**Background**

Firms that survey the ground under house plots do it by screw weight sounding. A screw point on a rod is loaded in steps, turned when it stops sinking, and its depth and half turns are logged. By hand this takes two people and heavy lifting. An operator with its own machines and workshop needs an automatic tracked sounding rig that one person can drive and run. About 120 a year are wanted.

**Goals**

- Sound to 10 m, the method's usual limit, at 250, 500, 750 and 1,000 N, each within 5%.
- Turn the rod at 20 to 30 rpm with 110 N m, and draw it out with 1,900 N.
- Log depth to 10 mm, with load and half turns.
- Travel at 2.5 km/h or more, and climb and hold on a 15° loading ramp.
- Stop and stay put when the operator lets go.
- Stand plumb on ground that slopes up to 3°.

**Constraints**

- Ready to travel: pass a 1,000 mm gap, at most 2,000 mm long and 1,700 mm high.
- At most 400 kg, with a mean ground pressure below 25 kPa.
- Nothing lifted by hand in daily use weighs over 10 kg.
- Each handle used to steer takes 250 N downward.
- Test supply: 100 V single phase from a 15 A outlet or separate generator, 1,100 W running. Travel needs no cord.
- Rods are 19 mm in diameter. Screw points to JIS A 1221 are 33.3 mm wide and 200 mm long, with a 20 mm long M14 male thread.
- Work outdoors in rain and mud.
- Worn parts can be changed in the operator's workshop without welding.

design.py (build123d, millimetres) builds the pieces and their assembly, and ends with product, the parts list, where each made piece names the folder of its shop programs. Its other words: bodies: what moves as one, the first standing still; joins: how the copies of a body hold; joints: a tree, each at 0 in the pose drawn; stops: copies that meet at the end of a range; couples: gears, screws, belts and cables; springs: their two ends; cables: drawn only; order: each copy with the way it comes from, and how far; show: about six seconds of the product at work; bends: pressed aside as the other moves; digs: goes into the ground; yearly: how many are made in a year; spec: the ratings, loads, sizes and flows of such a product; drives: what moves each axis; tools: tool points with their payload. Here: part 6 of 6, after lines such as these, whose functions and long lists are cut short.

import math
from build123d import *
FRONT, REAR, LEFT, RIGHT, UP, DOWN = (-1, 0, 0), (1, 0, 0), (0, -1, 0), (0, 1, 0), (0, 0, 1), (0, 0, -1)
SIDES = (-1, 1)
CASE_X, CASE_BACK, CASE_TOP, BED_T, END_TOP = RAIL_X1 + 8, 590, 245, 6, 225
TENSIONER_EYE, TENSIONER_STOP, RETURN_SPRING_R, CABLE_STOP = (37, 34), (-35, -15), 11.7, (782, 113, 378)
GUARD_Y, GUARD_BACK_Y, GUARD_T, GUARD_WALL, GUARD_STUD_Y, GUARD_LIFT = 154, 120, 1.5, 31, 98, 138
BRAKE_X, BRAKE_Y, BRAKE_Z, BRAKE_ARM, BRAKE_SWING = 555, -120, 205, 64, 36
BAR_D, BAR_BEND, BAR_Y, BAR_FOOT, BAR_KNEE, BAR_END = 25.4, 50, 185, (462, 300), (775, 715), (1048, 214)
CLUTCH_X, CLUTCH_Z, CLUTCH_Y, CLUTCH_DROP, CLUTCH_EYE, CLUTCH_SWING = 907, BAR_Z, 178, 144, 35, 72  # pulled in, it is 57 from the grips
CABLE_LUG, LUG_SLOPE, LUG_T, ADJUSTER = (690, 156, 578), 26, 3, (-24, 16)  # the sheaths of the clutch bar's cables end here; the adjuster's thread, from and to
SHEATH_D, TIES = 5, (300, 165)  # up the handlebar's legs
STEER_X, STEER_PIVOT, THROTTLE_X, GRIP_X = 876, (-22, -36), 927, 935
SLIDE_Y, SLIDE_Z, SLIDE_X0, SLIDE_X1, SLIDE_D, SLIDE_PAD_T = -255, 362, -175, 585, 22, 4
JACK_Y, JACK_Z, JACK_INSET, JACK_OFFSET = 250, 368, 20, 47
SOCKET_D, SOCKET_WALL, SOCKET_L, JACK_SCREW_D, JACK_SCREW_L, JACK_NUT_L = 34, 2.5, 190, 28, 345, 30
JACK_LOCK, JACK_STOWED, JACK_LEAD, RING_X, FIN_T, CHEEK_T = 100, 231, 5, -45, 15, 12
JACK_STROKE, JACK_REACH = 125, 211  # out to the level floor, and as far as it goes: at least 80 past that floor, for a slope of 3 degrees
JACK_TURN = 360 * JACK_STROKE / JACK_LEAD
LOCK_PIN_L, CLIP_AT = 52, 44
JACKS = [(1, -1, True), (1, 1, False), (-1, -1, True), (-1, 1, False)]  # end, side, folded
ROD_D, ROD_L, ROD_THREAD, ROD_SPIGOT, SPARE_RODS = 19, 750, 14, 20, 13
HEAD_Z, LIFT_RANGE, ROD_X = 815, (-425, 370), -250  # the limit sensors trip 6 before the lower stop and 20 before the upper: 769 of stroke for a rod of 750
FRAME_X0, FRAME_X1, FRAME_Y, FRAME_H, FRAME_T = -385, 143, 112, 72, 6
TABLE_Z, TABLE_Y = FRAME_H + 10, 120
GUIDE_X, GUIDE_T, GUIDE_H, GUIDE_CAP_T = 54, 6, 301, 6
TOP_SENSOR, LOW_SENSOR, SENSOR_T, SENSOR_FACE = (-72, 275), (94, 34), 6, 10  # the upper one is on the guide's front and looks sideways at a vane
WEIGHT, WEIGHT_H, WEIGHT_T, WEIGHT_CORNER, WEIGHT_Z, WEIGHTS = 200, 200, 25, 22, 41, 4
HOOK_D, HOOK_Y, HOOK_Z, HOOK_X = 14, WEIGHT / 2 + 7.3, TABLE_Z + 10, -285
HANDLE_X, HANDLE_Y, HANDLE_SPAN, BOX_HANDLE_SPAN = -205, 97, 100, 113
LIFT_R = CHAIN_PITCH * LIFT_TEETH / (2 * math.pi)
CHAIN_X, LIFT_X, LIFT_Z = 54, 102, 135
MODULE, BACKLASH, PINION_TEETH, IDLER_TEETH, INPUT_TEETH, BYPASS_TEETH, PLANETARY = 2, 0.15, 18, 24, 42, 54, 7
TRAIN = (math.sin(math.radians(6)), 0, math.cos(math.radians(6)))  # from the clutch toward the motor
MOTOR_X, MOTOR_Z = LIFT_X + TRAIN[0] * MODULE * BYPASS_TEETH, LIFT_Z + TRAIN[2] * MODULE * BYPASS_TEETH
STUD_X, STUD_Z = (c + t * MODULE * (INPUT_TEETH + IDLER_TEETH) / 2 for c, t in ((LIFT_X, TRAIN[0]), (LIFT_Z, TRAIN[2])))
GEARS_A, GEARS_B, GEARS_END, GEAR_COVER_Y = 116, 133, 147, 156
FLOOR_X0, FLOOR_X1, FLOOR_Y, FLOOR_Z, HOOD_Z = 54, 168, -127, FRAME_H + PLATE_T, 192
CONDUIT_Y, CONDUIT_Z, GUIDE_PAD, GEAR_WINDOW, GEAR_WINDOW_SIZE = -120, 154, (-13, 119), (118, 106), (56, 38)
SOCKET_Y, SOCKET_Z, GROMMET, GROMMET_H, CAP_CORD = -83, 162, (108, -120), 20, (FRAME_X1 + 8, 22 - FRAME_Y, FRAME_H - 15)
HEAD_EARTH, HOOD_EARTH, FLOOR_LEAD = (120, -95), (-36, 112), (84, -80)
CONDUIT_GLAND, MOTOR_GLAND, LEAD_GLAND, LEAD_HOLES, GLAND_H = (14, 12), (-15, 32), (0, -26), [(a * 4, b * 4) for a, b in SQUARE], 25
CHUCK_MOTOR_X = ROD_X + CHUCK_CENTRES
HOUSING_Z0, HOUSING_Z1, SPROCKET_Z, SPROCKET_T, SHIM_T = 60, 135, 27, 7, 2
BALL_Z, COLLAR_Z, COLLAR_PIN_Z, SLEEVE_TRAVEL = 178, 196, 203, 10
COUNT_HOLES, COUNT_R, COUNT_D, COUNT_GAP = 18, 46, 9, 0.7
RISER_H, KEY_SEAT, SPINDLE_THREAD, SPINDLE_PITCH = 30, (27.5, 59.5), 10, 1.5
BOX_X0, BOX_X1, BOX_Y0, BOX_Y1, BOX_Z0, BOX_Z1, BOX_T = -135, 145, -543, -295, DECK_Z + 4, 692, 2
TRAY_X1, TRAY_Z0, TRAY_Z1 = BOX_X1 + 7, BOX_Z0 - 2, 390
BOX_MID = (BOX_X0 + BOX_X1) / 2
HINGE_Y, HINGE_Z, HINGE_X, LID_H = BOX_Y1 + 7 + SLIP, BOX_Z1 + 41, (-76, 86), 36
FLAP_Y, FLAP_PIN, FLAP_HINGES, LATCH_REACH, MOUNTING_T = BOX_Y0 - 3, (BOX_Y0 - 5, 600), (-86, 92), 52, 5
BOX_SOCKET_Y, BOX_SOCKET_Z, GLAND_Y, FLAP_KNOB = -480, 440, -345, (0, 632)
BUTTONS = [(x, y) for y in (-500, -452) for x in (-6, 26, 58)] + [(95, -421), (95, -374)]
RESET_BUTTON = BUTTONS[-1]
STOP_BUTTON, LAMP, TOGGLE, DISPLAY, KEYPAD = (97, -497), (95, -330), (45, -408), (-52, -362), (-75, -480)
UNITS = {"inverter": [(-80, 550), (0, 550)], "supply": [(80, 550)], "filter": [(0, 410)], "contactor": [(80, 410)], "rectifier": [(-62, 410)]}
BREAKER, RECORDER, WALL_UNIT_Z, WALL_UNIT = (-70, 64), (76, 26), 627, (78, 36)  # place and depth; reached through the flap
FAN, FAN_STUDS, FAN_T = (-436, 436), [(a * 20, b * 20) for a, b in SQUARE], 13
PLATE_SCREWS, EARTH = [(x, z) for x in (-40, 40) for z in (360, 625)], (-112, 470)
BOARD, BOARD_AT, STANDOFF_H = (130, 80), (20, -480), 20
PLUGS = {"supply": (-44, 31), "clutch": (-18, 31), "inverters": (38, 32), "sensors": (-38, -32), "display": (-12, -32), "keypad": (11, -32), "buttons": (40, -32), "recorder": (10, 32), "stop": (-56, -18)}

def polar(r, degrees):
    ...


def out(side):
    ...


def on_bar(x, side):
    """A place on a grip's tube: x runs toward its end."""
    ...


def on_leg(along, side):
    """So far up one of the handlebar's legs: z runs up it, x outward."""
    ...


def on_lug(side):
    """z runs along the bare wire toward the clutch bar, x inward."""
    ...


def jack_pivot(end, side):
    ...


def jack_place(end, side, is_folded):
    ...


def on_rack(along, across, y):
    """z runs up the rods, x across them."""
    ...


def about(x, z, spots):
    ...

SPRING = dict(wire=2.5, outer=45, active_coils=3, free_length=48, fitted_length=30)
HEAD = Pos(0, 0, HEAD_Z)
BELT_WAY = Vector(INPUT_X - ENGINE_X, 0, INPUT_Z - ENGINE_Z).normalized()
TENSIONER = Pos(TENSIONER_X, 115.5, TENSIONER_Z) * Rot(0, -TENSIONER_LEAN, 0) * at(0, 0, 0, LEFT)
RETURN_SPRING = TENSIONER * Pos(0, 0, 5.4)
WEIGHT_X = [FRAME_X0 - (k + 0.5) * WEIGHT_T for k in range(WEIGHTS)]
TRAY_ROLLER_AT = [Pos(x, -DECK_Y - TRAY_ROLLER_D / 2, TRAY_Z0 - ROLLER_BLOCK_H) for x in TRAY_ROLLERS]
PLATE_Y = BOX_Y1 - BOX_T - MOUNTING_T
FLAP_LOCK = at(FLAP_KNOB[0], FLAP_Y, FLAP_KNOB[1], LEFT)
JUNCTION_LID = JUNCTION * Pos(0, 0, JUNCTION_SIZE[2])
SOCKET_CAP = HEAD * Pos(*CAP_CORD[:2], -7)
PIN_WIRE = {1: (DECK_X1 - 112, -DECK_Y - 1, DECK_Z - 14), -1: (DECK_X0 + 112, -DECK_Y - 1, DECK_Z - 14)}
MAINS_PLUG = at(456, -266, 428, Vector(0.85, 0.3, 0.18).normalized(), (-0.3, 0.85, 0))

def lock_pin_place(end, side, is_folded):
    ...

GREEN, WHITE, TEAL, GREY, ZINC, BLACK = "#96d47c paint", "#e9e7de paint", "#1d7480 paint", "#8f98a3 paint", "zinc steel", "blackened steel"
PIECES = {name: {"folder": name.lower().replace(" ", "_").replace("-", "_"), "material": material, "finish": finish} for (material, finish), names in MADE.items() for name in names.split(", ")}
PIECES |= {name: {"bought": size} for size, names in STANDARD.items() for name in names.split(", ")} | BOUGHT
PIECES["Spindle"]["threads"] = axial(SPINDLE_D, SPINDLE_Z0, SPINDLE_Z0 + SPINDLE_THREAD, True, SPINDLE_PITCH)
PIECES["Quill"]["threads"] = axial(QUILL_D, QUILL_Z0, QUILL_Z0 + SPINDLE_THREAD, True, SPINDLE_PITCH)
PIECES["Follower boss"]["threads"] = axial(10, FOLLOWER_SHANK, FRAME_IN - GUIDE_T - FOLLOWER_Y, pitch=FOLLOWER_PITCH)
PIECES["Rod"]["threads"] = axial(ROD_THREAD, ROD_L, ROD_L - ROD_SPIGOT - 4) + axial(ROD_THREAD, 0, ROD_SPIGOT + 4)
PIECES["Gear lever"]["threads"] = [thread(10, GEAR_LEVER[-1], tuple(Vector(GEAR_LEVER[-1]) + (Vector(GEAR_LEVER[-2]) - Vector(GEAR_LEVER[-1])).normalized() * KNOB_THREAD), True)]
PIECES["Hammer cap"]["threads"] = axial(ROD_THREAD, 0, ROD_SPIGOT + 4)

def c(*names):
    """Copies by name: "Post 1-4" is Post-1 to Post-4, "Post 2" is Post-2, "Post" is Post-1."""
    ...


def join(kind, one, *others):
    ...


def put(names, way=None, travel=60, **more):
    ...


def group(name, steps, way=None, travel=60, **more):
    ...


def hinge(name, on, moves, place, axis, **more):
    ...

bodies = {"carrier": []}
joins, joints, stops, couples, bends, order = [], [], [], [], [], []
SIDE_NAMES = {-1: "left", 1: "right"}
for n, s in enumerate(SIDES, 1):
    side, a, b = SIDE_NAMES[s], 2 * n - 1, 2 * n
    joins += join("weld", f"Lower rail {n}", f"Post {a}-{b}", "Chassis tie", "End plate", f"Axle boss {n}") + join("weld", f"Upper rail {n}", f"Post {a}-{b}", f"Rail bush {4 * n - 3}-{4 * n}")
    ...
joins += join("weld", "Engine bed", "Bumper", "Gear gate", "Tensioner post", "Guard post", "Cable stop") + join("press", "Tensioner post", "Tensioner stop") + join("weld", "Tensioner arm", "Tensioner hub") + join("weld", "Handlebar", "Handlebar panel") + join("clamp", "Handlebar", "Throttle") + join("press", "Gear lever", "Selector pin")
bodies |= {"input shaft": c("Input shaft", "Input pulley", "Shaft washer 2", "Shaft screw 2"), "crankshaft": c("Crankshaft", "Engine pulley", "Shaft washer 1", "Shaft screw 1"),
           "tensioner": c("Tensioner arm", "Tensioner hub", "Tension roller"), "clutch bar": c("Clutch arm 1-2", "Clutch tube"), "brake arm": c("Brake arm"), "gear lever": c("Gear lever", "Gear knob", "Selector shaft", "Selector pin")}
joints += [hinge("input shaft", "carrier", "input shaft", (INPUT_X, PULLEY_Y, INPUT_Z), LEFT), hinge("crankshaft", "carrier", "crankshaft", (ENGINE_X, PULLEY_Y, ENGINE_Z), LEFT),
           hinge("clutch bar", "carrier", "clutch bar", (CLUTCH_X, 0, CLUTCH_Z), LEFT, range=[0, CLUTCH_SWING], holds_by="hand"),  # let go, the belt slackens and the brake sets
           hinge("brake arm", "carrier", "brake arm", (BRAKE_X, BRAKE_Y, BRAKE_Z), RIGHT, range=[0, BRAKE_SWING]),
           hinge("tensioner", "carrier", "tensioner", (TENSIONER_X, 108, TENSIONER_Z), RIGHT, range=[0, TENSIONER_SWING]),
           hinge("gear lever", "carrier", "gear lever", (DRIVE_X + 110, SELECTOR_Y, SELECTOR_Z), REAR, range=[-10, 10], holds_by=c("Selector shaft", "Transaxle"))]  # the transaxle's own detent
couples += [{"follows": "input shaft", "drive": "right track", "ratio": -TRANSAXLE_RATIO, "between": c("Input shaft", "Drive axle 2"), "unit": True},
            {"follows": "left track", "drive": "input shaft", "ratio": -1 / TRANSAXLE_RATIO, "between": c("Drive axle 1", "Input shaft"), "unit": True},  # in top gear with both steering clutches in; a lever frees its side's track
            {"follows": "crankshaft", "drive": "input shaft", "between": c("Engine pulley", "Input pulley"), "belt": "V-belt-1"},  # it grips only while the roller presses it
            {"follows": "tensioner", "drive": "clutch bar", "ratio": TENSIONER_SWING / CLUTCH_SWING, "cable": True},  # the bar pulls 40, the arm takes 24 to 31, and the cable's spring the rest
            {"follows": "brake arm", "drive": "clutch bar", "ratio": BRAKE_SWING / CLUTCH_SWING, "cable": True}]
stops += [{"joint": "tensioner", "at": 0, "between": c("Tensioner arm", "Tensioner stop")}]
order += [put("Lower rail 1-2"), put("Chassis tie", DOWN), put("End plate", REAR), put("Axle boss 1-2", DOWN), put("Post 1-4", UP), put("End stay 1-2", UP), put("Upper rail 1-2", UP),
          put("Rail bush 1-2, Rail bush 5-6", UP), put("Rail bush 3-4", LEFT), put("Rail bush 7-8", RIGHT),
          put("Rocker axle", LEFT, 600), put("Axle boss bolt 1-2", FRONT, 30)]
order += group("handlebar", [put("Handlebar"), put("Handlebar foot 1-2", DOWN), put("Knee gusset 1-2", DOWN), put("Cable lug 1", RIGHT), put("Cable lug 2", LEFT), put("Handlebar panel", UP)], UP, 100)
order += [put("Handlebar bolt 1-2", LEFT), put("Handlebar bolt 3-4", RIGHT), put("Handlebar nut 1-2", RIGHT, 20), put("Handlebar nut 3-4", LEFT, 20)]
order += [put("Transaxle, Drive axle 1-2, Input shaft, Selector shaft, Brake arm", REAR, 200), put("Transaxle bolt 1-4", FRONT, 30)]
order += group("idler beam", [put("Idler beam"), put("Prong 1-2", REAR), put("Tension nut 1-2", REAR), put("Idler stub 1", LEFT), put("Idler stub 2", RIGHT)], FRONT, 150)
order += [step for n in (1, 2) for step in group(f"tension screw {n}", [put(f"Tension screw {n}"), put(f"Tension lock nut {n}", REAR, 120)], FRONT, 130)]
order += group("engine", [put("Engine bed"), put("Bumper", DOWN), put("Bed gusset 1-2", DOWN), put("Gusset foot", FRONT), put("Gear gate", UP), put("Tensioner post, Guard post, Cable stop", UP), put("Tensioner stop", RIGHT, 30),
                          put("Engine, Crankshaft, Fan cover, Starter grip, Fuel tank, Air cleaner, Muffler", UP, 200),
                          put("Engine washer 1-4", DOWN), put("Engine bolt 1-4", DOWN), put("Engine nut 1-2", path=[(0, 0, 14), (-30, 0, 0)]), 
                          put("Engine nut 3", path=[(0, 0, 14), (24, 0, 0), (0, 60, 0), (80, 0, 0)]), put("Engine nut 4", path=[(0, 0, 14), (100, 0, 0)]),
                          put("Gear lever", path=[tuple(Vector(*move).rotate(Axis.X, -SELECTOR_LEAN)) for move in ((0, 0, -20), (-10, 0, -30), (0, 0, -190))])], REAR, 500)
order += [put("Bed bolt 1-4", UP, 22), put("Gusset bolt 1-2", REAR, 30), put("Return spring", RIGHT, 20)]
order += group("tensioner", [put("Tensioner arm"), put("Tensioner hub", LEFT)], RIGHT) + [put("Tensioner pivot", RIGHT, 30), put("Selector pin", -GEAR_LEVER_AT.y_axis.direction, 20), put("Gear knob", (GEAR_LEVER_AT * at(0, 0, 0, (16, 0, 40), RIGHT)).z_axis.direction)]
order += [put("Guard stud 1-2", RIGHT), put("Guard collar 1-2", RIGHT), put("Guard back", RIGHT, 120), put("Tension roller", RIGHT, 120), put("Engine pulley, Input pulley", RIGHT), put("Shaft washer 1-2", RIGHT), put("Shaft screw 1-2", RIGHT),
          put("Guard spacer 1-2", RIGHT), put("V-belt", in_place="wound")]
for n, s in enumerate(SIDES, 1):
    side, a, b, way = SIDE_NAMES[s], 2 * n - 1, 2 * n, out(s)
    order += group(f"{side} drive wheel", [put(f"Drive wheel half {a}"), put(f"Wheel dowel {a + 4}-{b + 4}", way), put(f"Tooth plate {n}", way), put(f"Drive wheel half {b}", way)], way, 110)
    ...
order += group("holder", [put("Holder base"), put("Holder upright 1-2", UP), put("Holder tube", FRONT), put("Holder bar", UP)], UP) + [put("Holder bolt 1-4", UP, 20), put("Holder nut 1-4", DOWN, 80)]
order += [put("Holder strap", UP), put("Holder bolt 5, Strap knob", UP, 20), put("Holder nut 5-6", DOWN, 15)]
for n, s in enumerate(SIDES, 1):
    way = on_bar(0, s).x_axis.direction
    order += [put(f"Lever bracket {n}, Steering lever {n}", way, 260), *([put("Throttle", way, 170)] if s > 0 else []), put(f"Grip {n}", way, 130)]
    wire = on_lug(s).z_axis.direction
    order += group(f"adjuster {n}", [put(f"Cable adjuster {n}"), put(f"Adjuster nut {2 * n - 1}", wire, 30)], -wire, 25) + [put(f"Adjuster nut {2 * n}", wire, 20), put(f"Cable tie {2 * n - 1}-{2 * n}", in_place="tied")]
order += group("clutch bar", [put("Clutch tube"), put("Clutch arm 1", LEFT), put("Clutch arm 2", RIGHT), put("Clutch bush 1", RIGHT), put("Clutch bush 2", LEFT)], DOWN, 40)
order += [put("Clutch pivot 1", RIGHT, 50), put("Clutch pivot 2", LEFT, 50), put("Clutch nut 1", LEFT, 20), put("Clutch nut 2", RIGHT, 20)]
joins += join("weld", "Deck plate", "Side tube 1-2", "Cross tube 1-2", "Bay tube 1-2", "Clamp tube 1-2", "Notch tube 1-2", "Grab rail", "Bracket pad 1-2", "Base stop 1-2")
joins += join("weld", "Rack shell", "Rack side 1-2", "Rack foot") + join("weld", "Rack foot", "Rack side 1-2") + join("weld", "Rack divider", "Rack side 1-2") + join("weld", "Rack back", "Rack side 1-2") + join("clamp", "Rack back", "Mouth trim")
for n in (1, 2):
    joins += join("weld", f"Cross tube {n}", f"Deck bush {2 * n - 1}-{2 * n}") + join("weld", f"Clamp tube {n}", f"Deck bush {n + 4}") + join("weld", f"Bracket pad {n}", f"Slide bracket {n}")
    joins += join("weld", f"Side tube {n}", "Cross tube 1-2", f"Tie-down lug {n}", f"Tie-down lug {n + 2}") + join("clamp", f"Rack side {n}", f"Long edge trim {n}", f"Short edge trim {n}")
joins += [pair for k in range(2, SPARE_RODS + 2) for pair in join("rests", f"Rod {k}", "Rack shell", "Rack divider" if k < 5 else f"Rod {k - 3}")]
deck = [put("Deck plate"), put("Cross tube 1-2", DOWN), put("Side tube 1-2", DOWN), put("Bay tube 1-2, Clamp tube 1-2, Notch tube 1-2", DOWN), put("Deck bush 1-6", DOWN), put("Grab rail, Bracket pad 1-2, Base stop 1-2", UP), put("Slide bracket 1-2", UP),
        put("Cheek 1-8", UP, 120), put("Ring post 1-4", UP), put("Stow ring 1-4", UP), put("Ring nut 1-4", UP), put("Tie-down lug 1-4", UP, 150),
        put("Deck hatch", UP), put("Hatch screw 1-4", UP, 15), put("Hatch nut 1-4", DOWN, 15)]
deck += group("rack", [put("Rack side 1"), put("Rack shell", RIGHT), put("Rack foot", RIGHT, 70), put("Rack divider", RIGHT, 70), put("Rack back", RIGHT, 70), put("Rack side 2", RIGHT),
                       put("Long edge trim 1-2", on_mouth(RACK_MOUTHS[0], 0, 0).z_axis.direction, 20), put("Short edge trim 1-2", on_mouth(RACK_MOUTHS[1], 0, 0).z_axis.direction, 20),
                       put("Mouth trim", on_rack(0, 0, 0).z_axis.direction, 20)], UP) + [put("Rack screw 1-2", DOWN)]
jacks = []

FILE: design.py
for n, (e, s, is_folded) in enumerate(JACKS, 1):
    name, place, k = f"{SIDE_NAMES[s]} {'rear' if e > 0 else 'front'} jack", jack_place(e, s, is_folded), 1 if s < 0 else 2
    outer, inner = (2 * n, 2 * n - 1) if e * s > 0 else (2 * n - 1, 2 * n)
    axis, down, outward = (place * Pos(JACK_OFFSET, 0, -SOCKET_L)).position, -place.z_axis.direction, (e, 0, 0)
    joins += join("weld", f"Cheek {outer}", f"Side tube {k}", f"Ring post {n}") + join("weld", f"Cheek {inner}", f"{'Bay' if e > 0 else 'Clamp'} tube {k}", f"Ring post {n}")
    joins += join("weld", f"Stow ring {n}", f"Ring post {n}", f"Ring nut {n}") + join("weld", f"Jack fin {n}", f"Jack socket {n}")
    bodies |= {name: c(f"Jack fin {n}", f"Jack socket {n}"), f"{name} screw": c(f"Jack screw {n}"), f"{name} nut": c(f"Jack nut {n}")}
    joints += [hinge(f"{name} fold", "carrier", name, jack_pivot(e, s).position, out(-e), range=[-90, 0] if is_folded else [0, 90],
                     after={f"{name} screw.slide": JACK_STROKE} if is_folded else {}, holds_by=c(f"Ring wing bolt {n}", f"Jack screw {n}") if is_folded else "hand"),  # a standing jack is locked by its pin, and swung by hand once that is out
               {"name": f"{name} screw", "type": "turn-slide", "on": name, "moves": f"{name} screw", "at": tuple(axis), "axis": tuple(down), "range": {"slide": [0 if is_folded else -JACK_STROKE, 250], "turn": [0, 360]}, "comes_out": True,
                "after": {} if is_folded else {f"{name} fold": 90, f"{name} nut": JACK_TURN}},
               {"name": f"{name} nut", "type": "screw", "on": f"{name} screw", "moves": f"{name} nut", "at": tuple(axis), "axis": tuple(down), "pitch": JACK_LEAD, "range": [-JACK_TURN * JACK_REACH / JACK_STROKE, 720] if is_folded else [JACK_TURN * (1 - JACK_REACH / JACK_STROKE), JACK_TURN],
                "after": {f"{name} screw.slide": JACK_REACH} if is_folded else {f"{name} fold": 90, f"{name} screw.slide": JACK_REACH - JACK_STROKE}}]
    pin = lock_pin_place(e, s, is_folded)
    if is_folded:  # the pin hangs on its wire, with its clip in it
        bodies[f"{name} pin"] = c(f"Lock pin {n}", f"Pin clip {n}")
        joins += join("clamp", f"Lock pin {n}", f"Pin clip {n}")
        joints += [{"name": f"{name} pin", "type": "ball", "on": "carrier", "moves": f"{name} pin", "at": tuple((pin * Pos(0, 0, 4)).position), "axis": UP, "slack": True}]
    else:
        bodies |= {f"{name} pin": c(f"Lock pin {n}"), f"{name} clip": c(f"Pin clip {n}")}
        joints += [{"name": f"{name} clip", "type": "slide", "on": "carrier", "moves": f"{name} clip", "at": tuple((pin * Pos(0, 0, -CLIP_AT)).position), "axis": tuple(-pin.x_axis.direction), "range": [0, 25], "loose": True},
                   {"name": f"{name} pin", "type": "turn-slide", "on": "carrier", "moves": f"{name} pin", "at": tuple(pin.position), "axis": out(s), "range": {"slide": [0, LOCK_PIN_L + 2], "turn": [0, 360]}, "loose": True,
                    "after": {f"{name} clip": 25}}]
        bends += [c(f"Pin clip {n}", f"Lock pin {n}")]
    jacks += group(name, [put(f"Jack socket {n}"), put(f"Jack fin {n}", -place.x_axis.direction)], outward, 80) + [put(f"Jack pivot {n}", out(-s), 58), put(f"Jack pivot nut {n}", out(s), 15.5), put(f"Lock pin {n}", out(s)), put(f"Pin clip {n}", -pin.x_axis.direction, 25)]
    jacks += [put(f"Jack screw {n}, Jack nut {n}", down, 350), put(f"Ring wing bolt {n}", UP, 30)]
order += group("deck", deck, path=[(0, 0, 30), (-600, 0, 0), (0, 0, 200)]) + [put("Deck bolt 1-4", UP, 90), put("Deck nut 1-4", DOWN, 16)] + jacks
order += [put("Belt guard", path=[(0, 2, 0), tuple(BELT_WAY * -GUARD_LIFT), (350, 0, 0)]), put("Guard bolt 1-2", RIGHT, 14)]  # it comes off the same way, with the track on

# Base, column and head
joins += [pair for n in (1, 2) for pair in join("weld", f"Base tube {n}", "Base tie 1-3", "Foot plate", f"Levelling nut {n}", f"Eye boss {n}") + join("weld", "Column", f"Column rail {n}", f"Column plug {n}")
          + join("clamp", f"Chain pin {n}", f"Link clip {n}") + join("weld", f"Guide {n}", f"Frame side {n}", "Guide cap") + join("weld", f"Corner lug {n}", "Frame back")
          + join("weld", f"Frame side {n}", "Frame back", "Nose", "Chuck table")
          + join("weld", f"Hook block {n}", "Chuck table") + join("weld", f"Hook block {n + 2}", f"Guide {n}") + join("press", "Chuck housing", f"Spindle bearing outer ring {n}")
          + join("press", "Motor riser", f"Quill bearing outer ring {n}") + join("press", "Quill", f"Quill bearing inner ring {n}")]
joins += join("weld", "Column", "Head stop", "Chain strip") + join("weld", "Column cap", "Limit vane") + join("weld", "Base tie 3", "Rod guide lug 1-2") + join("weld", "Foot plate", "Base tie 1-2") + join("weld", "Frame back", "Lift floor", "Bulkhead", "Side pad") + join("weld", "Chuck table", "Chuck guard") + join("weld", "Bulkhead", "Lift floor")
joins += join("press", "Bearing stand", "Sprocket bearing outer ring") + join("press", "Reducer shaft", "Sprocket bearing inner ring") + join("clamp", "Reducer shaft", "Encoder hub") + join("press", "Idler gear", "Gear bearing outer ring")
joins += join("press", "Reducer stand", "Reducer bearing outer ring") + join("press", "Reducer shaft", "Reducer bearing inner ring")
joins += join("press", "Lift hood", "Junction stud 1-4") + join("glue", "Junction box", "Junction gasket")
joins += join("weld", "Lift hood", "Hood block 1-2") + join("weld", "Guide 1", "Conduit clamp") + join("glue", "Guide 1", "Guide pad")
joins += join("press", "Stopper gear", "Lift one-way clutch") + join("press", "Quill", "Chuck one-way clutch") + join("press", "Lift floor", "Stand dowel 1-4")
bodies |= {
    "head": c("Frame side 1-2", "Frame back", "Nose", "Chuck table", "Guide 1-2", "Guide cap", "Follower boss 1-8", "Cam follower 1-8", "Follower screw 1-8", "Rail pad 1-4", "Pad shim 1-4", "Pad screw 1-4", "Chain guard", "Guard screw 1-4",
              "Hook block 1-4", "Block knob 1-4", "Hook 1-2", "Corner lug 1-2", "Side pad", "Chuck guard", "Grommet", "Head handle 1-4", "Handle screw 1-6", "Cover handle screw 1-2",
              "Bulkhead", "Lift floor", "Lift motor", "Powder clutch", "Bulkhead screw 1-8", "Reducer", "Reducer stand", "Reducer screw 1-4", "Bearing stand", "Stand screw 1-4", "Sprocket bearing outer ring",
              "Encoder", "Encoder screw 1-2", "Gear bearing inner ring", "Idler bush", "Idler gear washer", "Idler gear screw", "Gear cover", "Cover screw 1-6", "Lift end plate", "End plate screw 1-4", "Hood block 1-2", "Conduit clamp", "Guide pad", "Window plug",
              "Lift hood", "Hood screw 1-4", "Limit sensor 1-2", "Limit sensor screw 1-2", "Socket 1", "Plug 1", "Socket screw 1-4", "Chuck housing", "Housing screw 1-4", "Spindle bearing outer ring 1-2",
              "Thrust bearing housing washer 1-2", "Motor riser", "Chuck motor", "Chuck motor screw 1-4", "Chuck chain", "Turn sensor", "Turn sensor screw", "Earth lug 2-3", "Earth screw 2", "Earth stud", "Earth nut",
              "Trim weight", "Trim screw 1-2", "Motor spacer 1-4", "Clinch nut 1-4", "Stand dowel 1-4", "Quill bearing outer ring 1-2", "Chuck motor nut 1-4", "Reducer bearing outer ring",
              "Junction box", "Junction lid", "Junction gasket", *(f"Junction {piece} 1-4" for piece in ("stud", "spacer", "nut", "screw")), "Conduit gland", "Lead gland", "Large gland nut 1-2", "Gland 2", "Gland nut 2"),
    "lift sprocket": c("Reducer shaft", "Lift sprocket", "Sprocket bearing inner ring", "Reducer bearing inner ring", "Encoder hub"),
    "clutch output": c("Clutch output", "Reducer sun", "Transfer gear", "Gear washer 2", "Gear screw 2"),
    "lift rotor": c("Lift motor shaft", "Lift key", "Pinion", "Lift one-way clutch", "Stopper gear", "Gear washer 1", "Gear screw 1"),
    "idler gear": c("Idler gear", "Gear bearing outer ring"), "clutch input": c("Clutch input", "Input gear"),
    "spindle": c("Spindle", "Spindle bearing inner ring 1-2", "Bearing shim 1-2", "Thrust bearing shaft washer 1-2", "Spindle key", "Chuck sprocket", "Lock nut", "Ball 1-3", "Sleeve spring", "Collar", "Collar pin 1-2",
                 "Collar ring", "Rod 1", "Rod stud 1", "Screw point", "Hammer cap"),
    "socket cap": c("Socket cap"), "sleeve": c("Sleeve"), "chuck rotor": c("Chuck motor shaft", "Chuck key", "Chuck one-way clutch", "Quill", "Quill bearing inner ring 1-2", "Quill key", "Motor sprocket", "Quill nut")}
joints += [{"name": "lift", "type": "slide", "on": "carrier", "moves": "head", "at": (0, 0, HEAD_Z + GUIDE_H / 2), "axis": UP, "range": LIFT_RANGE},
           hinge("chuck", "head", "spindle", (ROD_X, 0, HEAD_Z + TABLE_Z), DOWN), hinge("chuck rotor", "head", "chuck rotor", (CHUCK_MOTOR_X, 0, HEAD_Z + TABLE_Z + RISER_H), DOWN),
           {"name": "socket cap", "type": "ball", "on": "head", "moves": "socket cap", "at": tuple(SOCKET_CAP.position), "axis": UP, "slack": True},
           {"name": "release sleeve", "type": "turn-slide", "on": "spindle", "moves": "sleeve", "at": (ROD_X, 0, HEAD_Z + BALL_Z), "axis": DOWN, "range": {"slide": [0, SLEEVE_TRAVEL], "turn": [0, 360]}}]
joints += [hinge(name, "head", name, (x, y, HEAD_Z + z), RIGHT) for name, x, y, z in (("lift sprocket", LIFT_X, 0, LIFT_Z), ("clutch output", LIFT_X, 80, LIFT_Z), ("lift rotor", MOTOR_X, 100, MOTOR_Z),
                                                                                     ("idler gear", STUD_X, GEARS_A + 5, STUD_Z), ("clutch input", LIFT_X, 105, LIFT_Z))]
stops += [{"joint": "lift", "at": LIFT_RANGE[0], "between": c("Lift floor", "Head stop")}, {"joint": "lift", "at": LIFT_RANGE[1], "between": c("Guide cap", "Buffer")}]
# The trains as they run when the head is raised and the rod is screwed in. In a test the motor runs backward, both one-way clutches can overrun,
# and the powder clutch slips: 5.1 N m there takes 750 N off the head's 1 kN. Its currents are set against a load gauge when the rig is calibrated
couples += [{"follows": "lift sprocket", "drive": "lift", "ratio": -math.degrees(1 / LIFT_R), "between": c("Lift sprocket", "Lift chain")},
            {"follows": "clutch output", "drive": "lift sprocket", "ratio": PLANETARY, "between": c("Reducer sun", "Reducer shaft"), "unit": True},
            {"follows": "lift rotor", "drive": "clutch output", "ratio": -1, "between": c("Stopper gear", "Transfer gear")},
            {"follows": "idler gear", "drive": "lift rotor", "ratio": -PINION_TEETH / IDLER_TEETH, "between": c("Idler gear", "Pinion")},
            {"follows": "clutch input", "drive": "idler gear", "ratio": -IDLER_TEETH / INPUT_TEETH, "between": c("Input gear", "Idler gear")},
            {"follows": "chuck rotor", "drive": "chuck", "between": c("Motor sprocket", "Chuck sprocket"), "belt": "Chuck chain-1"}]

head = [put("Frame back"), put("Frame side 1-2", FRONT), put("Guide 1-2", UP, 80), put("Guide cap", UP), put("Nose", FRONT), put("Chuck table", UP), put("Lift floor", UP), put("Bulkhead", RIGHT), put("Corner lug 1-2, Side pad", DOWN), put("Hook block 1-4, Chuck guard", UP),
        put("Conduit clamp", LEFT)]
head += [put("Pad shim 1-2", RIGHT, 40), put("Pad shim 3-4", LEFT, 40), put("Rail pad 1-2", RIGHT, 40), put("Rail pad 3-4", LEFT, 40), put("Pad screw 1-2", RIGHT, 40), put("Pad screw 3-4", LEFT, 40), put("Follower boss 1-4", RIGHT, 40), put("Follower boss 5-8", LEFT, 40),
         put("Follower screw 1-4", LEFT, 30), put("Follower screw 5-8", RIGHT, 30), put("Cam follower 1-4", RIGHT, 30), put("Cam follower 5-8", LEFT, 30)]
head += [put("Powder clutch, Clutch input, Clutch output", LEFT, 100), put("Lift motor, Lift motor shaft", LEFT, 100), put("Bulkhead screw 1-8", RIGHT, 30)]
reducer_stand = group("reducer stand", [put("Reducer stand"), put("Reducer bearing outer ring, Reducer bearing inner ring", LEFT)], LEFT, 80)
head += group("reducer", [put("Reducer, Reducer sun, Reducer shaft"), *reducer_stand, put("Reducer screw 1-4", LEFT, 30), put("Lift sprocket", LEFT, 70)], path=[(0, -16, 0), (150, 0, 0)])
head += group("bearing stand", [put("Bearing stand"), put("Sprocket bearing outer ring, Sprocket bearing inner ring", LEFT)], LEFT, 120)
head += [put("Stand dowel 1-4", DOWN, 30), put("Stand screw 1-4", DOWN, 30), put("Encoder, Encoder hub", LEFT), put("Encoder screw 1-2", LEFT, 20), put("Earth lug 2", UP), put("Earth screw 2", UP), put("Lift key", TRAIN, 10), put("Pinion", RIGHT), put("Input gear", RIGHT), put("Idler bush", RIGHT)]
head += group("idler gear", [put("Idler gear"), put("Gear bearing outer ring, Gear bearing inner ring", RIGHT)], RIGHT) + [put("Idler gear washer", RIGHT), put("Idler gear screw", RIGHT), put("Transfer gear", RIGHT)]
head += group("stopper gear", [put("Stopper gear"), put("Lift one-way clutch", RIGHT)], RIGHT) + [put("Gear washer 1-2", RIGHT), put("Gear screw 1-2", RIGHT)]
head += group("gear cover", [put("Gear cover"), put("Window plug", RIGHT, 15), put("Head handle 4", RIGHT), put("Cover handle screw 1-2", LEFT, 20)], RIGHT) + [put("Cover screw 1-3", FRONT, 12), put("Cover screw 4-6", REAR, 12)]
head += group("lift end plate", [put("Lift end plate"), put("Head handle 3", LEFT), put("Handle screw 5-6", RIGHT)], LEFT) + [put("End plate screw 1-2", LEFT, 20)]
junction = [put("Junction stud 1-4", REAR, 15), put("Junction spacer 1-4", FRONT, 15), *group("junction box", [put("Junction box"), put("Junction gasket", REAR, 10)], FRONT, 130), put("Junction nut 1-4", FRONT, 30),
            *group("junction lid", [put("Junction lid"), put("Conduit gland, Lead gland, Gland 2", FRONT, 15), put("Large gland nut 1-2, Gland nut 2", REAR, 15)], FRONT, 100), put("Junction screw 1-4", FRONT, 20)]
head += group("lift hood", [put("Lift hood"), put("Hood block 1-2", DOWN, 20), put("Clinch nut 1-4", FRONT, 10), put("Earth stud", REAR, 15), put("Earth lug 3", FRONT, 15), put("Earth nut", FRONT, 15), *junction, put("Grommet", UP, 20)], REAR, 130)
head += [put("Hood screw 1-4", REAR, 12), put("End plate screw 3-4", LEFT, 20), put("Socket 1, Plug 1", REAR), put("Socket screw 1-4", REAR, 12), put("Limit sensor 1", DOWN, 90), put("Limit sensor screw 1", DOWN, 90), put("Limit sensor 2", FRONT), put("Limit sensor screw 2", FRONT)]
head += [put("Trim weight", DOWN, 80), put("Trim screw 1-2", UP, 30), put("Head handle 1-2", UP), put("Handle screw 1-4", DOWN, 30), put("Turn sensor", DOWN, 80), put("Turn sensor screw", DOWN, 20)]
head += group("chuck housing", [put("Chuck housing"), put("Thrust bearing housing washer 1, Thrust bearing shaft washer 1", DOWN), put("Thrust bearing housing washer 2, Thrust bearing shaft washer 2", UP),
                                put("Bearing shim 1", DOWN), put("Bearing shim 2", UP),
                                put("Spindle bearing outer ring 1, Spindle bearing inner ring 1", DOWN), put("Spindle bearing outer ring 2, Spindle bearing inner ring 2", UP)], UP) + [put("Housing screw 1-4", UP, 30)]
head += group("spindle", [put("Spindle"), put("Sleeve spring", UP, 90), *(put(f"Ball {k + 1}", (*polar(1, 120 * k), 0), 20) for k in range(3)), put("Sleeve", UP, 80), put("Collar", UP),
                          put("Collar pin 1-2", FRONT, 40), put("Collar ring", UP, 30)], UP, 140)
head += [put("Spindle key", REAR, 12), put("Chuck sprocket", DOWN), put("Lock nut", DOWN, 20)]
head += group("quill", [put("Motor riser"), put("Quill bearing outer ring 1, Quill bearing inner ring 1", DOWN), put("Quill bearing outer ring 2, Quill bearing inner ring 2", UP), put("Quill", UP, 110),
                        put("Chuck one-way clutch", UP), put("Quill key", REAR, 12)], UP, 200) + [put("Motor sprocket", DOWN), put("Quill nut", DOWN, 20), put("Motor spacer 1-4", UP)]
head += group("chuck motor", [put("Chuck motor, Chuck motor shaft"), put("Chuck key", REAR, 12)], UP, 300) + [put("Chuck motor screw 1-4", UP, 260), put("Chuck motor nut 1-4", DOWN, 20), put("Chuck chain", in_place="wound")]
head += [put("Guide pad", LEFT), put("Chain guard", DOWN), put("Guard screw 1-4", DOWN, 12), put("Hook 1-2", FRONT), put("Block knob 1-2", UP, 260), put("Block knob 3", path=[(0, 0, 20), (0, -80, 0)]), put("Block knob 4", path=[(0, 0, 20), (0, 80, 0)])]
unit = [put("Base tube 1-2"), put("Base tie 1-3", DOWN), put("Foot plate", UP), put("Rod guide lug 1-2", FRONT), put("Levelling nut 1-2, Eye boss 1-2", UP), put("Rod guide", UP), put("Rod guide bolt 1-2", UP, 22)]
unit += group("column", [put("Column"), put("Column plug 1", DOWN), put("Column plug 2", UP), put("Column rail 1", LEFT), put("Column rail 2", RIGHT), put("Head stop, Chain strip", REAR)], UP) + [put("Column bolt 1-4", DOWN)]
order += group("test unit", unit, UP) + [put("Base clamp 1-2", UP), put("Clamp bolt 1-2", UP), put("Clamp nut 1-2", DOWN, 20), put("Eye bolt 1-2", UP, 20), put("Levelling screw 1-2", UP, 110)]
order += group("head", head, UP, 760) + group("column cap", [put("Column cap"), put("Limit vane, Buffer 1-4", DOWN)], UP) + [put("Column bolt 5-8", UP)]
order += [put("Take-up bolt", UP, 90), put("Take-up nut", DOWN, 85), put("Chain take-up", DOWN, 20), put("Chain anchor", REAR, 150), put("Anchor screw 1-2", REAR, 80), put("Lift chain", in_place="threaded"),
          put("Chain pin 1-2", LEFT, 90), put("Link plate 1-2", path=[(0, 6, 0), (120, 0, 0)]), put("Link clip 1-2", UP, 25)]
order += [put("Rod 1", UP, 800, aside={"Sleeve-1": (0, 0, -SLEEVE_TRAVEL), **{f"Ball-{k + 1}": (*polar(2.6, 120 * k), 0) for k in range(3)}}), put("Rod stud 1", UP, 30), put("Screw point", DOWN, 30), put("Hammer cap", UP, 30), put("Socket cap", REAR)]
for k in range(1, WEIGHTS + 1):  # they hang on the hooks by their handles
    bodies[f"weight {k}"] = c(f"Weight {k}", f"Weight handle {2 * k - 1}-{2 * k}")
    joins += join("weld", f"Weight {k}", f"Weight handle {2 * k - 1}-{2 * k}")
    joints += [{"name": f"weight {k}", "type": "slide", "on": "head", "moves": f"weight {k}", "at": (WEIGHT_X[k - 1], 0, HEAD_Z + HOOK_Z), "axis": FRONT, "range": [0, 4], "lifts_off": True,
                "after": {f"weight {j}": 4 for j in range(WEIGHTS, k, -1)}}]
    order += group(f"weight {k}", [put(f"Weight {k}"), put(f"Weight handle {2 * k - 1}", LEFT), put(f"Weight handle {2 * k}", RIGHT)], path=[(0, 0, 48), (-200, 0, 0)])
order += [put(f"Rod {k}", on_rack(0, 0, 0).z_axis.direction, 530) for k in range(2, SPARE_RODS + 2)] + [put(f"Rod stud 2-{SPARE_RODS + 1}", on_rack(0, 0, 0).z_axis.direction, 30)]

# Control box
joins += join("weld", "Tray", "Tray boss", "Ear boss", "Roller block 1-2", "Cord hook 1-2") + join("press", "Tray boss", "Slide bush 1") + join("press", "Ear boss", "Slide bush 2")
joins += join("glue", "Box top", "Top gasket") + join("glue", "Box door", "Door gasket") + join("glue", "Box flap", "Flap gasket") + join("weld", "Box back", "Outlet hood")
joins += join("weld", "Box side", "Box shell", "Box back") + join("weld", "Box shell", "Box back", "Vent hood", "Flap hinge 1-2") + join("weld", "Box flap", "Flap leaf 1-2") + join("rests", "Box back", "Tray")
joins += join("weld", "Box top", "Hinge strap 1-2") + join("weld", "Box lid", "Hinge leaf 1-2", "Keeper 1-2") + join("glue", "Box top", "Display", "Keypad") + join("press", "Box back", "Standoff 1-4")
joins += join("press", "Lift hood", "Clinch nut 1-4", "Earth stud") + join("press", "Box side", "Clinch nut 5-12") + join("press", "Box shell", "Clinch nut 13-20", "Fan stud 1-4", "Wall stud 1-4")
bodies |= {"box": c("Tray", "Tray boss", "Tray wing bolt", "Box shell", "Box side", "Box back", "Box top", "Top screw 1-4", "Box door", "Door spacer 1-4", "Door screw 1-4", "Flap hinge 1-2", "Clinch nut 5-20", "Vent hood", "Box handle 1-2",
                    "Box handle screw 1-4", "Latch 1-2", "Latch screw 1-4", "Hinge strap 1-2", "Green button 1-5", "Amber button 1-3", "Lamp", "Stop button", "Button nut 1-10", "Toggle switch", "Toggle boot", "Display", "Keypad",
                    "Gland", "Gland nut", "Mounting plate", "Plate screw 1-4", "Inverter 1-2", "Power supply", "Breaker", "Noise filter", "Contactor", "Brake rectifier", "Unit screw 1-12", "Earth lug", "Earth screw", "Standoff 1-4", "Board", "Board screw 1-4",
                    "Socket 2", "Plug 2", "Socket screw 5-8", "Ear boss", "Slide bush 1-2", "Roller block 1-2", "Tray roller stud 1-2", "Top gasket", "Door gasket", "Outlet hood", "Box fan", "Fan stud 1-4", "Wall stud 1-4",
                    "Stud nut 1-8", "Recorder", "Cord hook 1-2"),
           "tray roller 1": c("Tray roller 1"), "tray roller 2": c("Tray roller 2"),
           "lid": c("Box lid", "Hinge leaf 1-2", "Keeper 1-2"), "flap": c("Box flap", "Flap leaf 1-2", "Flap gasket"), "flap lock": c("Flap knob", "Flap cam"), "mains plug": c("Mains plug")}
joints += [{"name": "box slide", "type": "slide", "on": "carrier", "moves": "box", "at": (0, SLIDE_Y, SLIDE_Z), "axis": REAR, "range": [0, SLIDE_X1 - TRAY_X1], "holds_by": c("Tray wing bolt", "Slide bar")},
           *(hinge(f"tray roller {k}", "box", f"tray roller {k}", (place * Pos(0, 0, -6)).position, UP) for k, place in enumerate(TRAY_ROLLER_AT, 1)),
           {"name": "lid", "type": "turn-slide", "on": "box", "moves": "lid", "at": (BOX_MID, HINGE_Y, HINGE_Z), "axis": REAR, "range": {"slide": [0, 120], "turn": [0, 270]}, "comes_out": True, "holds_by": "hand",
            "after": {"lift": 300, "box slide": 230}},  # beside the column it is slid off its pins and hung on again
           hinge("flap", "box", "flap", (BOX_MID, *FLAP_PIN), REAR, range=[0, 145], holds_by=c("Flap cam", "Box shell"), after={"flap lock": 90}),
           hinge("flap lock", "flap", "flap lock", FLAP_LOCK.position, RIGHT, holds_by=c("Flap cam", "Box shell")),
           {"name": "mains plug", "type": "ball", "on": "carrier", "moves": "mains plug", "at": tuple(MAINS_PLUG.position), "axis": tuple(MAINS_PLUG.z_axis.direction), "slack": True}]
stops += [{"joint": "box slide", "at": end, "between": c("Tray", f"Slide bracket {k}")} for k, end in ((1, 0), (2, SLIDE_X1 - TRAY_X1))]
box = [put("Box back"), put("Standoff 1-4", DOWN, 20)] + group("box shell", [put("Box shell"), put("Clinch nut 13-16", FRONT, 10), put("Clinch nut 17-20", RIGHT, 10), put("Fan stud 1-4", REAR, 25), put("Wall stud 1-4", LEFT, 15)], path=[(10, 0, 0), (0, -260, 0)])
box += group("box side", [put("Box side"), put("Clinch nut 5-12", REAR, 10)], FRONT)
box += [put("Vent hood", REAR), put("Outlet hood", RIGHT), put("Box flap", LEFT), put("Flap hinge 1-2, Flap leaf 1-2", LEFT),
        put("Flap gasket", UP), put("Flap knob", LEFT), put("Flap cam", RIGHT, 20), put("Board", UP, 380), put("Board screw 1-4", UP, 20),
       put("Gland", FRONT), put("Gland nut", REAR, 20), put("Box fan", FRONT, 25), put("Stud nut 1-4", FRONT, 10), put("Breaker, Recorder", RIGHT, 15), put("Stud nut 5-8", RIGHT, 10)]
box += group("mounting plate", [put("Mounting plate"), put("Inverter 1-2, Power supply, Noise filter, Contactor, Brake rectifier, Earth lug", LEFT), put("Unit screw 1-12, Earth screw", LEFT, 12)], UP, 360) + [put("Plate screw 1-4", RIGHT, 12)]
box += [put("Box handle 1", FRONT), put("Box handle 2", REAR), put("Box handle screw 1-2", REAR, 16), put("Box handle screw 3-4", FRONT, 16), put("Socket 2, Plug 2", FRONT), put("Socket screw 5-8", FRONT, 12)]
box += group("box top", [put("Box top"), put("Box lid", RIGHT), put("Keeper 1", FRONT), put("Keeper 2", REAR), put("Hinge strap 1-2, Hinge leaf 1-2", UP, 70), put("Top gasket", DOWN), put("Green button 1-5, Amber button 1-3, Lamp, Stop button", UP), put("Button nut 1-10", DOWN),
                         put("Toggle switch", DOWN, 30), put("Toggle boot", UP), put("Display, Keypad", UP)], UP, 250)
box += [put("Top screw 1-2", FRONT, 12), put("Top screw 3-4", REAR, 12), put("Latch 1", FRONT), put("Latch 2", REAR), put("Latch screw 1-2", FRONT, 12), put("Latch screw 3-4", REAR, 12), put("Door spacer 1-4", LEFT), *group("door", [put("Box door"), put("Door gasket", RIGHT)], LEFT), put("Door screw 1-4", LEFT, 20)]
order += group("tray", [put("Tray"), put("Tray boss", FRONT), put("Ear boss", REAR), put("Roller block 1-2, Cord hook 1-2", DOWN), put("Slide bush 1", FRONT), put("Slide bush 2", REAR),
                        put("Tray roller stud 1, Tray roller 1", DOWN), put("Tray roller stud 2, Tray roller 2", DOWN), put("Slide bar", REAR, 780), put("Tray wing bolt", UP, 20)], UP, 80) + [put("Slide bolt 1", FRONT, 22), put("Slide bolt 2", REAR, 22)]
order += group("box", box, path=[(0, 0, 70), (0, -400, 0)]) + [put("Mains plug", UP)]


def cable(d, finish, *runs):
    """Runs of (body, point, ...); a point may end in its direction. Those on the head are at the head's heights."""
    through = []
    for body, *points in runs:
        for x, y, z, *way in points:
            through.append([body, (x, y, z + HEAD_Z * (body == "head")), *way])
    return {"d": d, "finish": finish, "through": through}


UNIT_AT = {name: [(x, PLATE_Y - deep, z - (62 if z > 500 else 40) + 7) for x, z in UNITS[name]] for name, deep in
           (("inverter", 96), ("supply", 86), ("filter", 30), ("contactor", 70), ("rectifier", 30))}
BREAKER_AT, RECORDER_AT = ((x, BOX_Y0 + BOX_T + deep, WALL_UNIT_Z) for x, deep in (BREAKER, RECORDER))
IN_BOX, IN_HEAD = (BOX_X0 + 8, BOX_SOCKET_Y, BOX_SOCKET_Z), (FLOOR_X1 - 6, SOCKET_Y, SOCKET_Z)
LEAD_WAYS = about(*LEAD_GLAND, LEAD_HOLES)
CHUCK_TERMINALS = (CHUCK_MOTOR_X, -88, TABLE_Z + RISER_H + 72)
CABLE_SPRING = [tuple((Pos(x, 0, 0) * TENSIONER * Pos(*TENSIONER_EYE, 2.5)).position) for x in (12, 50)]

BRAKE_EYE = tuple((Pos(BRAKE_X, BRAKE_Y, BRAKE_Z + 7) * Rot(0, -BRAKE_SWING / 2, 0) * Pos(-BRAKE_ARM, 0, 0)).position)
WIRE, LEAD, CORD = "#2a2a2e rubber", "grey rubber", "#3b3b40 rubber"


def on_board(plug):
    return *about(*BOARD_AT, [PLUGS[plug]])[0], BOX_Z0 + STANDOFF_H + 8


def through_gland(spot):
    """Out of the head's junction box."""
    return [(*(HEAD.inverse() * JUNCTION_LID * Pos(*spot, z)).position, FRONT) for z in (6 if spot == CONDUIT_GLAND else -8, GLAND_H)]


def bowden(s):
    """Down the handlebar, outside it and through its ties."""
    ties = [on_leg(along, s) * Pos((BAR_D + SHEATH_D) / 2, 0, 0) for along in TIES]
    return [(778, s * 202, 674), (735, s * 207, 672), *((*tie.position, tuple(-tie.z_axis.direction)) for tie in ties), (537, s * 201, 385), (520, s * 182, 330), (475, s * 140, 262)]


def on_wire(s, z):
    """In a clutch cable's adjuster."""
    return *(on_lug(s) * Pos(0, 0, z)).position, tuple(-on_lug(s).z_axis.direction)


def bare_wire(s):
    """From the clutch bar's eye to the adjuster."""
    return ("clutch bar", (CLUTCH_X, s * (CLUTCH_Y - 1), CLUTCH_Z - CLUTCH_EYE)), ("carrier", on_wire(s, ADJUSTER[1]))


SHEATHS = {-1: [on_wire(-1, ADJUSTER[0] - 3), on_wire(-1, ADJUSTER[0] - 14), (612, -158, 505), (575, -162, 420), (530, -150, 335), (BRAKE_EYE[0], BRAKE_Y, CASE_TOP - 2, DOWN)],
           1: [on_wire(1, ADJUSTER[0] - 3), on_wire(1, ADJUSTER[0] - 14), (622, 148, 505, DOWN), (690, 140, 448, REAR), (810, 140, 456, REAR), (858, 126, 416, DOWN), (812, *CABLE_STOP[1:], FRONT), (*CABLE_STOP, FRONT)]}


# Supply: 100 V 15 A single phase by the cord, through breaker (20 A) and filter. Its earth goes to a screw in the box, and on to the head's floor and hood.
#   100 V 14 A peak: contactor, then both inverters and the brake rectifier. Its coil is fed through the stop button's first contact and then the reset button, which its own hold-in contact bridges.
#     So a stop or a power cut drops both motors, the brake's spring sets, and nothing has power until reset is pressed. The second contact tells the board (J9), which clears its run outputs.
#   90 V DC 0.2 A from the brake rectifier, which is fed from behind the contactor: through inverter 1's brake relay and the head cable to the lift motor's brake.
#   200 V 2.5 A three phase: inverter 1 to the lift motor, inverter 2 to the chuck motor; both by the head cable, whose socket opens into the head's sealed junction box.
#     Their torque limits are set to 150% for the lift (206 N m at the reducer, 31 at its one-way clutch) and to 125 N m at the rod (83 at the chuck's one-way clutch).
#   24 V 2.1 A from the power supply: board (J1), contactor coil, fan, and from the board the powder clutch (J2, 0.8 A), encoder, turn and limit sensors (J3, head cable), run inputs (J4).
#   5 V 0.4 A from the board's regulator: processor, display (J5), keypad (J6), seven buttons and the toggle switch (J7, an input each; the lamp is on its 24 V pin), and the recorder (J10), which stores load, half turns and depth.
#   The engine has its own magneto and stop switch; throttle, belt clutch, brake and steering clutches are worked by Bowden cables.
cables = [
    cable(18, CORD, ("head", (FLOOR_X1 + 148, SOCKET_Y, SOCKET_Z, REAR)),
          ("carrier", (352, -125, 860, (-0.3, -0.3, -1)), (270, -215, 690, (-0.6, -0.5, -0.8)), (215, -380, 545, (0, -0.4, -1)), (345, -340, 450, (1, 0, -0.3)), (432, -335, 330, DOWN),
           (290, -345, 25, (-1, -0.2, -0.3)), (-30, -365, 10, FRONT), (-290, -430, 40, (-1, -0.3, 0.4)), (-400, -480, 280, UP)),
          ("box", (BOX_X0 - 146, BOX_SOCKET_Y, BOX_SOCKET_Z, REAR))),
    cable(10, WIRE, ("box", (*BREAKER_AT, RIGHT), (-82, -440, 590, DOWN), (-86, -432, 470, DOWN), (-94, -380, 440), (BOX_X0 + 12, GLAND_Y, BOX_SOCKET_Z, FRONT), (BOX_X0 - 40, GLAND_Y, BOX_SOCKET_Z, FRONT)),
          ("carrier", (-300, -365, 300, DOWN), (-320, -520, 20, (0.3, -0.5, -0.5)), (-90, -515, 6, (1, 0.4, 0)), (20, -410, 30, (1, 0.3, 0)), (230, -385, 6, REAR), (310, -318, 200, UP),
           (365, -308, 355, (0.7, 0.3, 0.6))), ("mains plug", (*MAINS_PLUG.position, tuple(MAINS_PLUG.z_axis.direction)))),
    cable(10, CORD, ("mains plug", (*(MAINS_PLUG * Pos(0, 0, 112)).position, tuple(MAINS_PLUG.z_axis.direction))), ("carrier", (580, -300, 420, (0, -0.5, -1)), (555, -325, 180, (-0.4, 0, -1)), (370, -385, 6, FRONT),
                     (160, -420, 30, (-0.3, -1, 0)), (140, -600, 6, LEFT))),
    *(cable(3, LEAD, ("head", (*IN_HEAD, FRONT), through_gland(spot)[0])) for spot in (MOTOR_GLAND, CONDUIT_GLAND, *LEAD_WAYS)),
    cable(8, LEAD, ("head", *through_gland(MOTOR_GLAND), (78, -90, 167, LEFT), (*GROMMET, HOOD_Z - 4, UP), (*GROMMET, HOOD_Z + GROMMET_H, UP), (120, -124, 242), (160, -120, 250, (1, 0.4, 0)), (MOTOR_X + 66, -72, MOTOR_Z + 2, RIGHT))),
    cable(18, WIRE, ("head", *through_gland(CONDUIT_GLAND), (44, -117, 151, FRONT), *((x, CONDUIT_Y, CONDUIT_Z, FRONT) for x in (6, -44)), (*CHUCK_TERMINALS, UP))),
    cable(5, LEAD, ("head", *through_gland(LEAD_WAYS[3]), (84, -68, 126), (LIFT_X - 18, -51, LIFT_Z, RIGHT))),
    cable(4, LEAD, ("head", *through_gland(LEAD_WAYS[0]), (88, -64, 98, RIGHT), (106, -44, 90), (140, -38, 88), (157, -15, 90, RIGHT), (159, 40, 100), (160, 70, 128), (LIFT_X + 44, 82, LIFT_Z, FRONT))),
    cable(4, LEAD, ("head", *through_gland(LEAD_WAYS[1]), (*FLOOR_LEAD, FLOOR_Z + 8, DOWN), (*FLOOR_LEAD, FRAME_H - 4, DOWN), (100, -40, 56), (114, 18, 56), (LOW_SENSOR[0] + 7, LOW_SENSOR[1], FRAME_H - 3, FRONT))),
    cable(4, LEAD, ("head", (-GUIDE_X - SENSOR_T / 2, TOP_SENSOR[0], TOP_SENSOR[1] - 7, DOWN), (-60, -80, 244), (CHUCK_MOTOR_X + 36, -88, 228, FRONT))),
    cable(4, LEAD, ("head", (ROD_X + 2.5, -COUNT_R, FRAME_H - 10, REAR), (HANDLE_X + 2, -72, 52), (HANDLE_X + 20, -74, FRAME_H, UP), (HANDLE_X + 20, -74, 110, UP), (CHUCK_MOTOR_X - 16, -88, CHUCK_TERMINALS[2], UP))),
    cable(7, WIRE, ("box", (*BREAKER_AT, RIGHT), (-52, -442, 590, DOWN), (-30, -425, 440, DOWN), (*UNIT_AT["filter"][0], RIGHT))),
    *(cable(d, finish, ("box", (*a, LEFT), (*b, RIGHT))) for d, finish, a, b in (
        (7, WIRE, UNIT_AT["filter"][0], UNIT_AT["contactor"][0]), (5, WIRE, UNIT_AT["filter"][0], UNIT_AT["supply"][0]),
        *((7, WIRE, UNIT_AT["contactor"][0], p) for p in UNIT_AT["inverter"]),
        (4, WIRE, UNIT_AT["contactor"][0], UNIT_AT["rectifier"][0]), (4, WIRE, UNIT_AT["rectifier"][0], UNIT_AT["inverter"][0]))),
    cable(4, WIRE, ("box", (*UNIT_AT["inverter"][0], LEFT), (-92, -450, 470), (*IN_BOX, FRONT))),  # the brake's pair
    *(cable(3, "#9ab830 rubber", ("box", (EARTH[0], PLATE_Y - 2, EARTH[1] - 4.5, DOWN), (-114, -325, 455), p)) for p in ((BOX_X0 + 12, GLAND_Y, BOX_SOCKET_Z + 5), IN_BOX)),
    cable(3, "#9ab830 rubber", ("head", *through_gland(LEAD_WAYS[2]), (88, -96, 100, DOWN), (HEAD_EARTH[0] - 4.5, HEAD_EARTH[1], FLOOR_Z + 2, REAR))),
    cable(3, "#9ab830 rubber", ("head", (HEAD_EARTH[0], HEAD_EARTH[1] + 4.5, FLOOR_Z + 2, RIGHT), (135, -55, 83), (160, -40, 88), (FLOOR_X1 - 2, HOOD_EARTH[0], HOOD_EARTH[1] - 4.5, UP))),
    *(cable(7, WIRE, ("box", (*p, LEFT), (*IN_BOX, FRONT))) for p in UNIT_AT["inverter"]),
    *(cable(4, LEAD, ("box", (*on_board("inverters"), UP), (*p, RIGHT))) for p in UNIT_AT["inverter"]),
    cable(4, "red rubber", ("box", (*UNIT_AT["supply"][0], LEFT), (*on_board("supply"), DOWN))),
    *(cable(5, LEAD, ("box", (*on_board(plug), UP), (*IN_BOX, FRONT))) for plug in ("clutch", "sensors")),
    cable(4, "red rubber", ("box", (*STOP_BUTTON, BOX_Z1 - 40, DOWN), (110, -460, 648), (112, -440, 590, DOWN), (*UNIT_AT["supply"][0], RIGHT))),
    cable(4, "red rubber", ("box", (*STOP_BUTTON, BOX_Z1 - 40, DOWN), (112, -460, 648), (112, -410, 632), (*RESET_BUTTON, BOX_Z1 - 40, UP))),
    cable(5, "red rubber", ("box", (*RESET_BUTTON, BOX_Z1 - 40, DOWN), (118, -390, 625), (120, -412, 520, DOWN), (*UNIT_AT["contactor"][0], RIGHT))),
    cable(3, "red rubber", ("box", (*STOP_BUTTON, BOX_Z1 - 40, DOWN), (104, -462, 648), (90, -450, 590, DOWN), (*on_board("stop"), DOWN))),
    cable(3, LEAD, ("box", (*RECORDER_AT, RIGHT), (70, -488, 600, DOWN), (*on_board("recorder"), DOWN))),
    cable(3, "red rubber", ("box", (*UNIT_AT["supply"][0], LEFT), (105, -425, 470), (BOX_X1 - BOX_T - FAN_T, *FAN, REAR))),
    cable(4, LEAD, ("box", (*on_board("display"), UP), (-20, -450, 600), (DISPLAY[0], DISPLAY[1] - 30, BOX_Z1 - 28, UP))),
    cable(2, LEAD, ("box", (*on_board("keypad"), UP), (*KEYPAD, BOX_Z1, UP))),
    *(cable(3, LEAD, ("box", (*on_board("buttons"), UP), (50, -480, 560, UP), (spot[0], max(min(spot[1], -425), -495), 626), (*spot, BOX_Z1 - (26 if spot == TOGGLE else 40), UP))) for spot in [*BUTTONS[:-1], LAMP, TOGGLE]),
    *(cable(SHEATH_D, WIRE, (f"{SIDE_NAMES[s]} steering lever", tuple((on_bar(STEER_X, s) * Pos(-32, 0, -50)).position)),
            ("carrier", (*(on_bar(STEER_X, s) * Pos(-66, 0, -44)).position, (-1, s * 0.3, 0)), *bowden(s), (462, s * 100, 205, out(-s)))) for s in SIDES),
    *(cable(SHEATH_D, WIRE, ("carrier", *SHEATHS[s])) for s in SIDES),  # from the adjusters to the stops on the transaxle and the engine bed
    cable(2, "steel", *bare_wire(1), ("carrier", *SHEATHS[1]), ("tensioner", (*CABLE_SPRING[1], FRONT), (*CABLE_SPRING[0], FRONT))),
    cable(12, ZINC, ("tensioner", *((*end, REAR) for end in CABLE_SPRING))),  # that wire's own tension spring, 10 N a mm
    cable(2, "steel", *bare_wire(-1), ("carrier", *SHEATHS[-1]), ("brake arm", (*BRAKE_EYE, DOWN))),
    cable(5, WIRE, ("carrier", (*(on_bar(THROTTLE_X, 1) * Pos(-38, 0, 24)).position, FRONT), (775, 172, 748), (660, 160, 600), (570, 120, 490), (520, 50, 450, LEFT))),
    cable(2, LEAD, ("head", (FRAME_X1 + 6, *CAP_CORD[1:], REAR)), ("socket cap", (*(SOCKET_CAP * Pos(0, 0, 5)).position, DOWN))),
    *(cable(2, "steel", ("carrier", (*PIN_WIRE[e], LEFT)), (f"left {'rear' if e > 0 else 'front'} jack pin", *((*(lock_pin_place(e, s, True) * Pos(e * x, 0, 4)).position, (-e, 0, 0)) for x in (12, 0)))) for e, s, is_folded in JACKS if is_folded),
]

product = {
    "name": "Tracked screw weight sounding rig", "yearly": 120, "pieces": PIECES, "bodies": bodies, "joins": joins, "joints": joints, "stops": stops, "couples": couples, "bends": bends, "order": order,
    "springs": [{"copy": "Sleeve spring-1", "from": ["spindle", (ROD_X, 0, HEAD_Z + HOUSING_Z1 + 5)], "to": ["sleeve", (ROD_X, 0, HEAD_Z + HOUSING_Z1 + 5 + SPRING["fitted_length"])]},
                {"copy": "Return spring-1", **{end: [body, tuple((RETURN_SPRING * Pos(-RETURN_SPRING_R, 0, z)).position)] for end, body, z in (("from", "carrier", 14.6), ("to", "tensioner", -5))}}],
    "drives": [{"joint": "lift", "by": c("Lift motor", "Lift motor shaft"), "rated": 2900, "peak": 4300, "speed": 115, "brake": True},
               {"joint": "chuck", "by": c("Chuck motor", "Chuck motor shaft"), "rated": 110, "peak": 125, "speed": 162, "brake": False},
               {"joint": "right track", "by": c("Engine", "Crankshaft"), "rated": 280, "peak": 310, "speed": 420, "brake": True}],
    "tools": [{"on": "Spindle-1", "at": (ROD_X, 0, HEAD_Z + BALL_Z), "payload_kg": 24}],
    "digs": c("Rod 1", "Screw point"),
    "cables": cables,
    "show": [{"move": {"lift": -110}, "seconds": 0.7}, {"move": {"lift": -390, "chuck": 1440}, "seconds": 2.5, "steady": True}, {"move": {"lift": 300}, "seconds": 1.3},
             {"move": {f"right {end} jack clip": 25 for end in ("front", "rear")}, "seconds": 0.1}, {"move": {f"right {end} jack pin.slide": LOCK_PIN_L + 2 for end in ("front", "rear")}, "seconds": 0.2},
             {"move": {f"right {end} jack fold": 90 for end in ("front", "rear")} | {"clutch bar": CLUTCH_SWING}, "seconds": 0.6},
             {"move": {f"right {end} jack {joint}": to for end in ("front", "rear") for joint, to in (("nut", JACK_TURN), ("screw.slide", -JACK_STROKE))}, "seconds": 0.5},
             {"move": {"right track": 360}, "seconds": 1.2, "steady": True}],
    "spec": {"grams": 310000, "volts": 100, "watts": 1100,
             "loads": [{"on": "Spindle-1", "newtons": 1900, "way": DOWN}, {"joint": "chuck", "newton_metres": 110}, {"on": "Grip-1", "newtons": 250, "way": DOWN}]},
}
